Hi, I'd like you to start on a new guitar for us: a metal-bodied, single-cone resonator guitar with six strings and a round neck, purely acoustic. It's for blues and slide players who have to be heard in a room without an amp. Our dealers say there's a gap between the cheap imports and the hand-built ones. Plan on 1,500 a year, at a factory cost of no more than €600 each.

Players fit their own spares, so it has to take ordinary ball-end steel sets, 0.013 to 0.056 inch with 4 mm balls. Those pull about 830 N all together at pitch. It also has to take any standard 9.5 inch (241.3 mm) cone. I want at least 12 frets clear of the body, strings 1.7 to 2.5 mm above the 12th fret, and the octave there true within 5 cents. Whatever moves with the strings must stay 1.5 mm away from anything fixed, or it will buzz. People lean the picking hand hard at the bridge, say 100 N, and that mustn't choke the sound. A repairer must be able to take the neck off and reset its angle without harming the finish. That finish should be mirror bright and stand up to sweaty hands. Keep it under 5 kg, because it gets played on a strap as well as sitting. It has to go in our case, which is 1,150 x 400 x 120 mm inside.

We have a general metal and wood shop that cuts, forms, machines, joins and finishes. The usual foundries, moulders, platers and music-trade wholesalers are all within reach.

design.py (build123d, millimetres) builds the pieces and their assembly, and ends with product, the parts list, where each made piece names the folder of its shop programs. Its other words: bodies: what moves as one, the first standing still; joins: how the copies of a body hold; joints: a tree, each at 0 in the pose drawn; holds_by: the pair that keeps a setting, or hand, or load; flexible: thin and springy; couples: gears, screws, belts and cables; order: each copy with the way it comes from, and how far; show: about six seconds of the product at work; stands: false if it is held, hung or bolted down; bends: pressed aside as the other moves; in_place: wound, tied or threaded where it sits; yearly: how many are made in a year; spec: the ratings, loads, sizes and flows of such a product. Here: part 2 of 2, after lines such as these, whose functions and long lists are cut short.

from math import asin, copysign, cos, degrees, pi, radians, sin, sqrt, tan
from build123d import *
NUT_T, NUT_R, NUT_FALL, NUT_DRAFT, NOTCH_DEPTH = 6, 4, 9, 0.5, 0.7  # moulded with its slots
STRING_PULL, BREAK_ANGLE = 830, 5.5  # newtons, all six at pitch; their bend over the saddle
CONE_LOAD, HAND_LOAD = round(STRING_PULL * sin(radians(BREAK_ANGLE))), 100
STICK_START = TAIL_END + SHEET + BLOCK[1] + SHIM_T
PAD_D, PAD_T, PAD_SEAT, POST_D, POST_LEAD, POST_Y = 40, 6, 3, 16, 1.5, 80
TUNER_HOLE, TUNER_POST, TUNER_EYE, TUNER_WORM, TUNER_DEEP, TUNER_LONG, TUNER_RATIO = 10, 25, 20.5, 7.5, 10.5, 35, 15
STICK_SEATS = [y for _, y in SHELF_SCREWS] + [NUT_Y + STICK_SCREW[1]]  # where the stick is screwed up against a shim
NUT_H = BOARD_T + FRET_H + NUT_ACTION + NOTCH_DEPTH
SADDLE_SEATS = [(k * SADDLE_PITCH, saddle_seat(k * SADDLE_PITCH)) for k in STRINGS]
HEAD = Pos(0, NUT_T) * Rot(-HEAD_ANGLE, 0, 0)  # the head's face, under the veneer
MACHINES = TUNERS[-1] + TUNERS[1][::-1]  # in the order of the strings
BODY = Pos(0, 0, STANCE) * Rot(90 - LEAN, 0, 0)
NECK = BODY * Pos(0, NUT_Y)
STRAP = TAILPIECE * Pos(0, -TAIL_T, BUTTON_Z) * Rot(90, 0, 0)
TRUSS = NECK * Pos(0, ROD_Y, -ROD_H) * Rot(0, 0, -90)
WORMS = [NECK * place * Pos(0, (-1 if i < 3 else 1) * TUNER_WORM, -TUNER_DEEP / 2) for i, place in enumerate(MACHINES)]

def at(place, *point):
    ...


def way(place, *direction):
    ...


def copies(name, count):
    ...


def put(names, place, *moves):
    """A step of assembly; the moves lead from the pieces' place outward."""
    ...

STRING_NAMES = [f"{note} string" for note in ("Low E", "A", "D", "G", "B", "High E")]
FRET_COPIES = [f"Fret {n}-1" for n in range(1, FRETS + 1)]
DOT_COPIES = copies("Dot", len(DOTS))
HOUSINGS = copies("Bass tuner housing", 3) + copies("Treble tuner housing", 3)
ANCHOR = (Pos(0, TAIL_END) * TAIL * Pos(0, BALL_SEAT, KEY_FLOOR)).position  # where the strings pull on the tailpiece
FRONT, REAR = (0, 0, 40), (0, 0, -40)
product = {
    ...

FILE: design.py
    "bodies": {"frame": ["Top-1"], "truss screw": ["Truss screw-1"],
               **{f"post {i}": [f"Tuner post-{i}"] for i in range(1, 7)}, **{f"button {i}": [f"Tuner button-{i}"] for i in range(1, 7)}},

    "joins": [  # the cone lies on its shelf and the saddle in its slot, held by the strings alone; wood goes onto metal with epoxy
        *[[a, b, "solder"] for a, b in [("Sound well-1", "Top-1"), ("Top-1", "Side-1"), ("Back-1", "Side-1"), ("Hand rest-1", "Coverplate-1")]],
        *[[a, b, "glue"] for a, b in [
            ("Fingerboard-1", "Neck-1"), ("Neck stick-1", "Neck-1"), ("Head veneer-1", "Neck-1"), ("Nut-1", "Neck-1"), ("Badge-1", "Head veneer-1"),
            ("Biscuit-1", "Cone-1"), ("Felt-1", "Tailpiece-1"), ("Tail block-1", "Side-1"), ("Tail block-1", "Top-1"), ("Clamp block-1", "Side-1"),
            ("Clamp block-1", "Top-1"), ("Shim-4", "Tail block-1"), *zip(copies("Post", 2), copies("Pad", 2))]],
        *[[name, "Fingerboard-1", "glue"] for name in DOT_COPIES],  # only screws hold the neck in the body; the five dots over them are drilled out to take it off
        *[[name, "Fingerboard-1", "glue"] for name in FRET_COPIES],  # pressed into slots that grip both flanks of the tang, over a bead of glue; then levelled and crowned
    ],
    "joints": [
        *[{"name": f"tune {i + 1}", "type": "hinge", "on": "frame", "moves": f"button {i + 1}", "at": at(place, 0, 0, 0), "axis": way(place, 1, 0, 0),
           "holds_by": [HOUSINGS[i], f"Tuner button-{i + 1}"]} for i, place in enumerate(WORMS)],
        *[{"name": f"wind {i + 1}", "type": "hinge", "on": "frame", "moves": f"post {i + 1}", "at": at(NECK * place, 0, 0, 0), "axis": way(NECK * place, 0, 0, -1 if i < 3 else 1),
           "holds_by": [f"Tuner post-{i + 1}", f"Tuner button-{i + 1}"]} for i, place in enumerate(MACHINES)],
        {"name": "relief", "type": "hinge", "on": "frame", "moves": "truss screw", "at": at(TRUSS, 0, 0, 3), "axis": way(TRUSS, 1, 0, 0), "range": [-720, 720],
         "holds_by": ["Truss bar-1", "Truss screw-1"]},
    ],
    "couples": [{"follows": f"wind {i}", "drive": f"tune {i}", "ratio": 1 / TUNER_RATIO, "between": [f"Tuner post-{i}", f"Tuner button-{i}"]} for i in range(1, 7)],
    "bends": [[f"{name}-1", f"Tuner post-{i + 1}"] for i, name in enumerate(STRING_NAMES)],
    "order": [
        {"put": ["Top-1"]}, put("Sound well-1", BODY, REAR), put("Side-1", BODY, REAR), put("Back-1", BODY, REAR),
        # While its epoxy sets, each block is located and drawn up by screws through the body's own holes
        put("Tail block-1", BODY, (0, 5, 0), (0, 0, -26), (0, 150, 0), (0, 0, 100)),
        put("Clamp block-1", BODY, (0, 0, -30), (0, -250, 0), (0, 0, 80)),
        {"group": "neck", "steps": [
            {"put": ["Neck-1"]}, put(["Truss bar-1", "Truss screw-1"], BODY, FRONT), put("Neck stick-1", BODY, (0, -50, 0)), put("Fingerboard-1", BODY, FRONT),
            put(DOT_COPIES[:4], BODY, FRONT), put(FRET_COPIES, BODY, FRONT), put("Head veneer-1", NECK * HEAD, FRONT), put("Nut-1", BODY, FRONT), put(["Badge-1", "Rod cover-1"], NECK * HEAD, FRONT),
            put(copies("Cover screw", 3), NECK * HEAD, FRONT),
            *[put([HOUSINGS[i], f"Tuner post-{i + 1}", f"Tuner button-{i + 1}"], NECK * HEAD, REAR) for i in range(6)],
            put(copies("Tuner bushing", 6), NECK * HEAD, FRONT), put(copies("Tuner screw", 6), NECK * HEAD, REAR)]},
        put("@neck", BODY, (0, 480, 0)),
        *[put(f"Shim-{i + 1}", BODY, (30, 0, 0), (0, 0, -3), (0, -y, 0), (0, 0, 80)) for i, y in enumerate(STICK_SEATS)],
        put("Shim-4", BODY, (35, 0, 0), (0, -STICK_START, 0), (0, 0, 80)),
        put([*copies("Board screw", 4), "Stick screw-1", *copies("Shelf screw", 2)], BODY, (0, 0, 60)),
        *[step for i, y in ((1, POST_Y), (2, -POST_Y)) for step in (
            {"group": f"strut {i}", "steps": [{"put": [f"Pad-{i}"]}, put(f"Post-{i}", BODY, FRONT)]}, put(f"@strut {i}", BODY, (40, -y, 0), (0, 0, 100)))],
        put(copies("Post screw", 2), BODY, (0, 0, 90)),
        {"group": "resonator", "steps": [{"put": ["Cone-1"]}, put("Biscuit-1", BODY, FRONT), put("Biscuit screw-1", BODY, REAR), put("Saddle-1", BODY, FRONT)]},
        put("@resonator", BODY, (0, 0, 60)),
        {"group": "cover", "steps": [{"put": ["Coverplate-1"]}, put("Hand rest-1", BODY, FRONT)]},
        put("@cover", BODY, FRONT), put(copies("Rim screw", 8), BODY, FRONT),
        {"group": "tail", "steps": [{"put": ["Tailpiece-1"]}, put("Felt-1", BODY, REAR)]},
        put("@tail", BODY, (0, 0, 60)), put("Strap button-1", STRAP, FRONT), put("Tail screw-1", STRAP, (0, 0, 50)),
        *[{"put": [f"{name}-1"], "in_place": "wound"} for name in STRING_NAMES],
        put(DOT_COPIES[4:], BODY, FRONT),  # once the strings' line and height are right
    ],
    "show": [{"move": {f"tune {i}": -720, f"tune {7 - i}": -720}, "seconds": 2} for i in (1, 2, 3)],
    "spec": {"size": [362, None, 990], "grams": 4430,
             "loads": [{"on": "Tailpiece-1", "newtons": STRING_PULL, "way": way(BODY, *(Vector(0, 0, SADDLE_SEATS[2][1]) - ANCHOR).normalized()), "at": at(BODY, *ANCHOR)},
                       {"on": "Neck-1", "newtons": STRING_PULL, "way": way(BODY, 0, -1, 0), "at": at(NECK, 0, NUT_T, NUT_H)},
                       {"on": "Saddle-1", "newtons": CONE_LOAD, "way": way(BODY, 0, 0, -1)},
                       {"on": "Hand rest-1", "newtons": HAND_LOAD, "way": way(BODY, 0, 0, -1)}]},
}
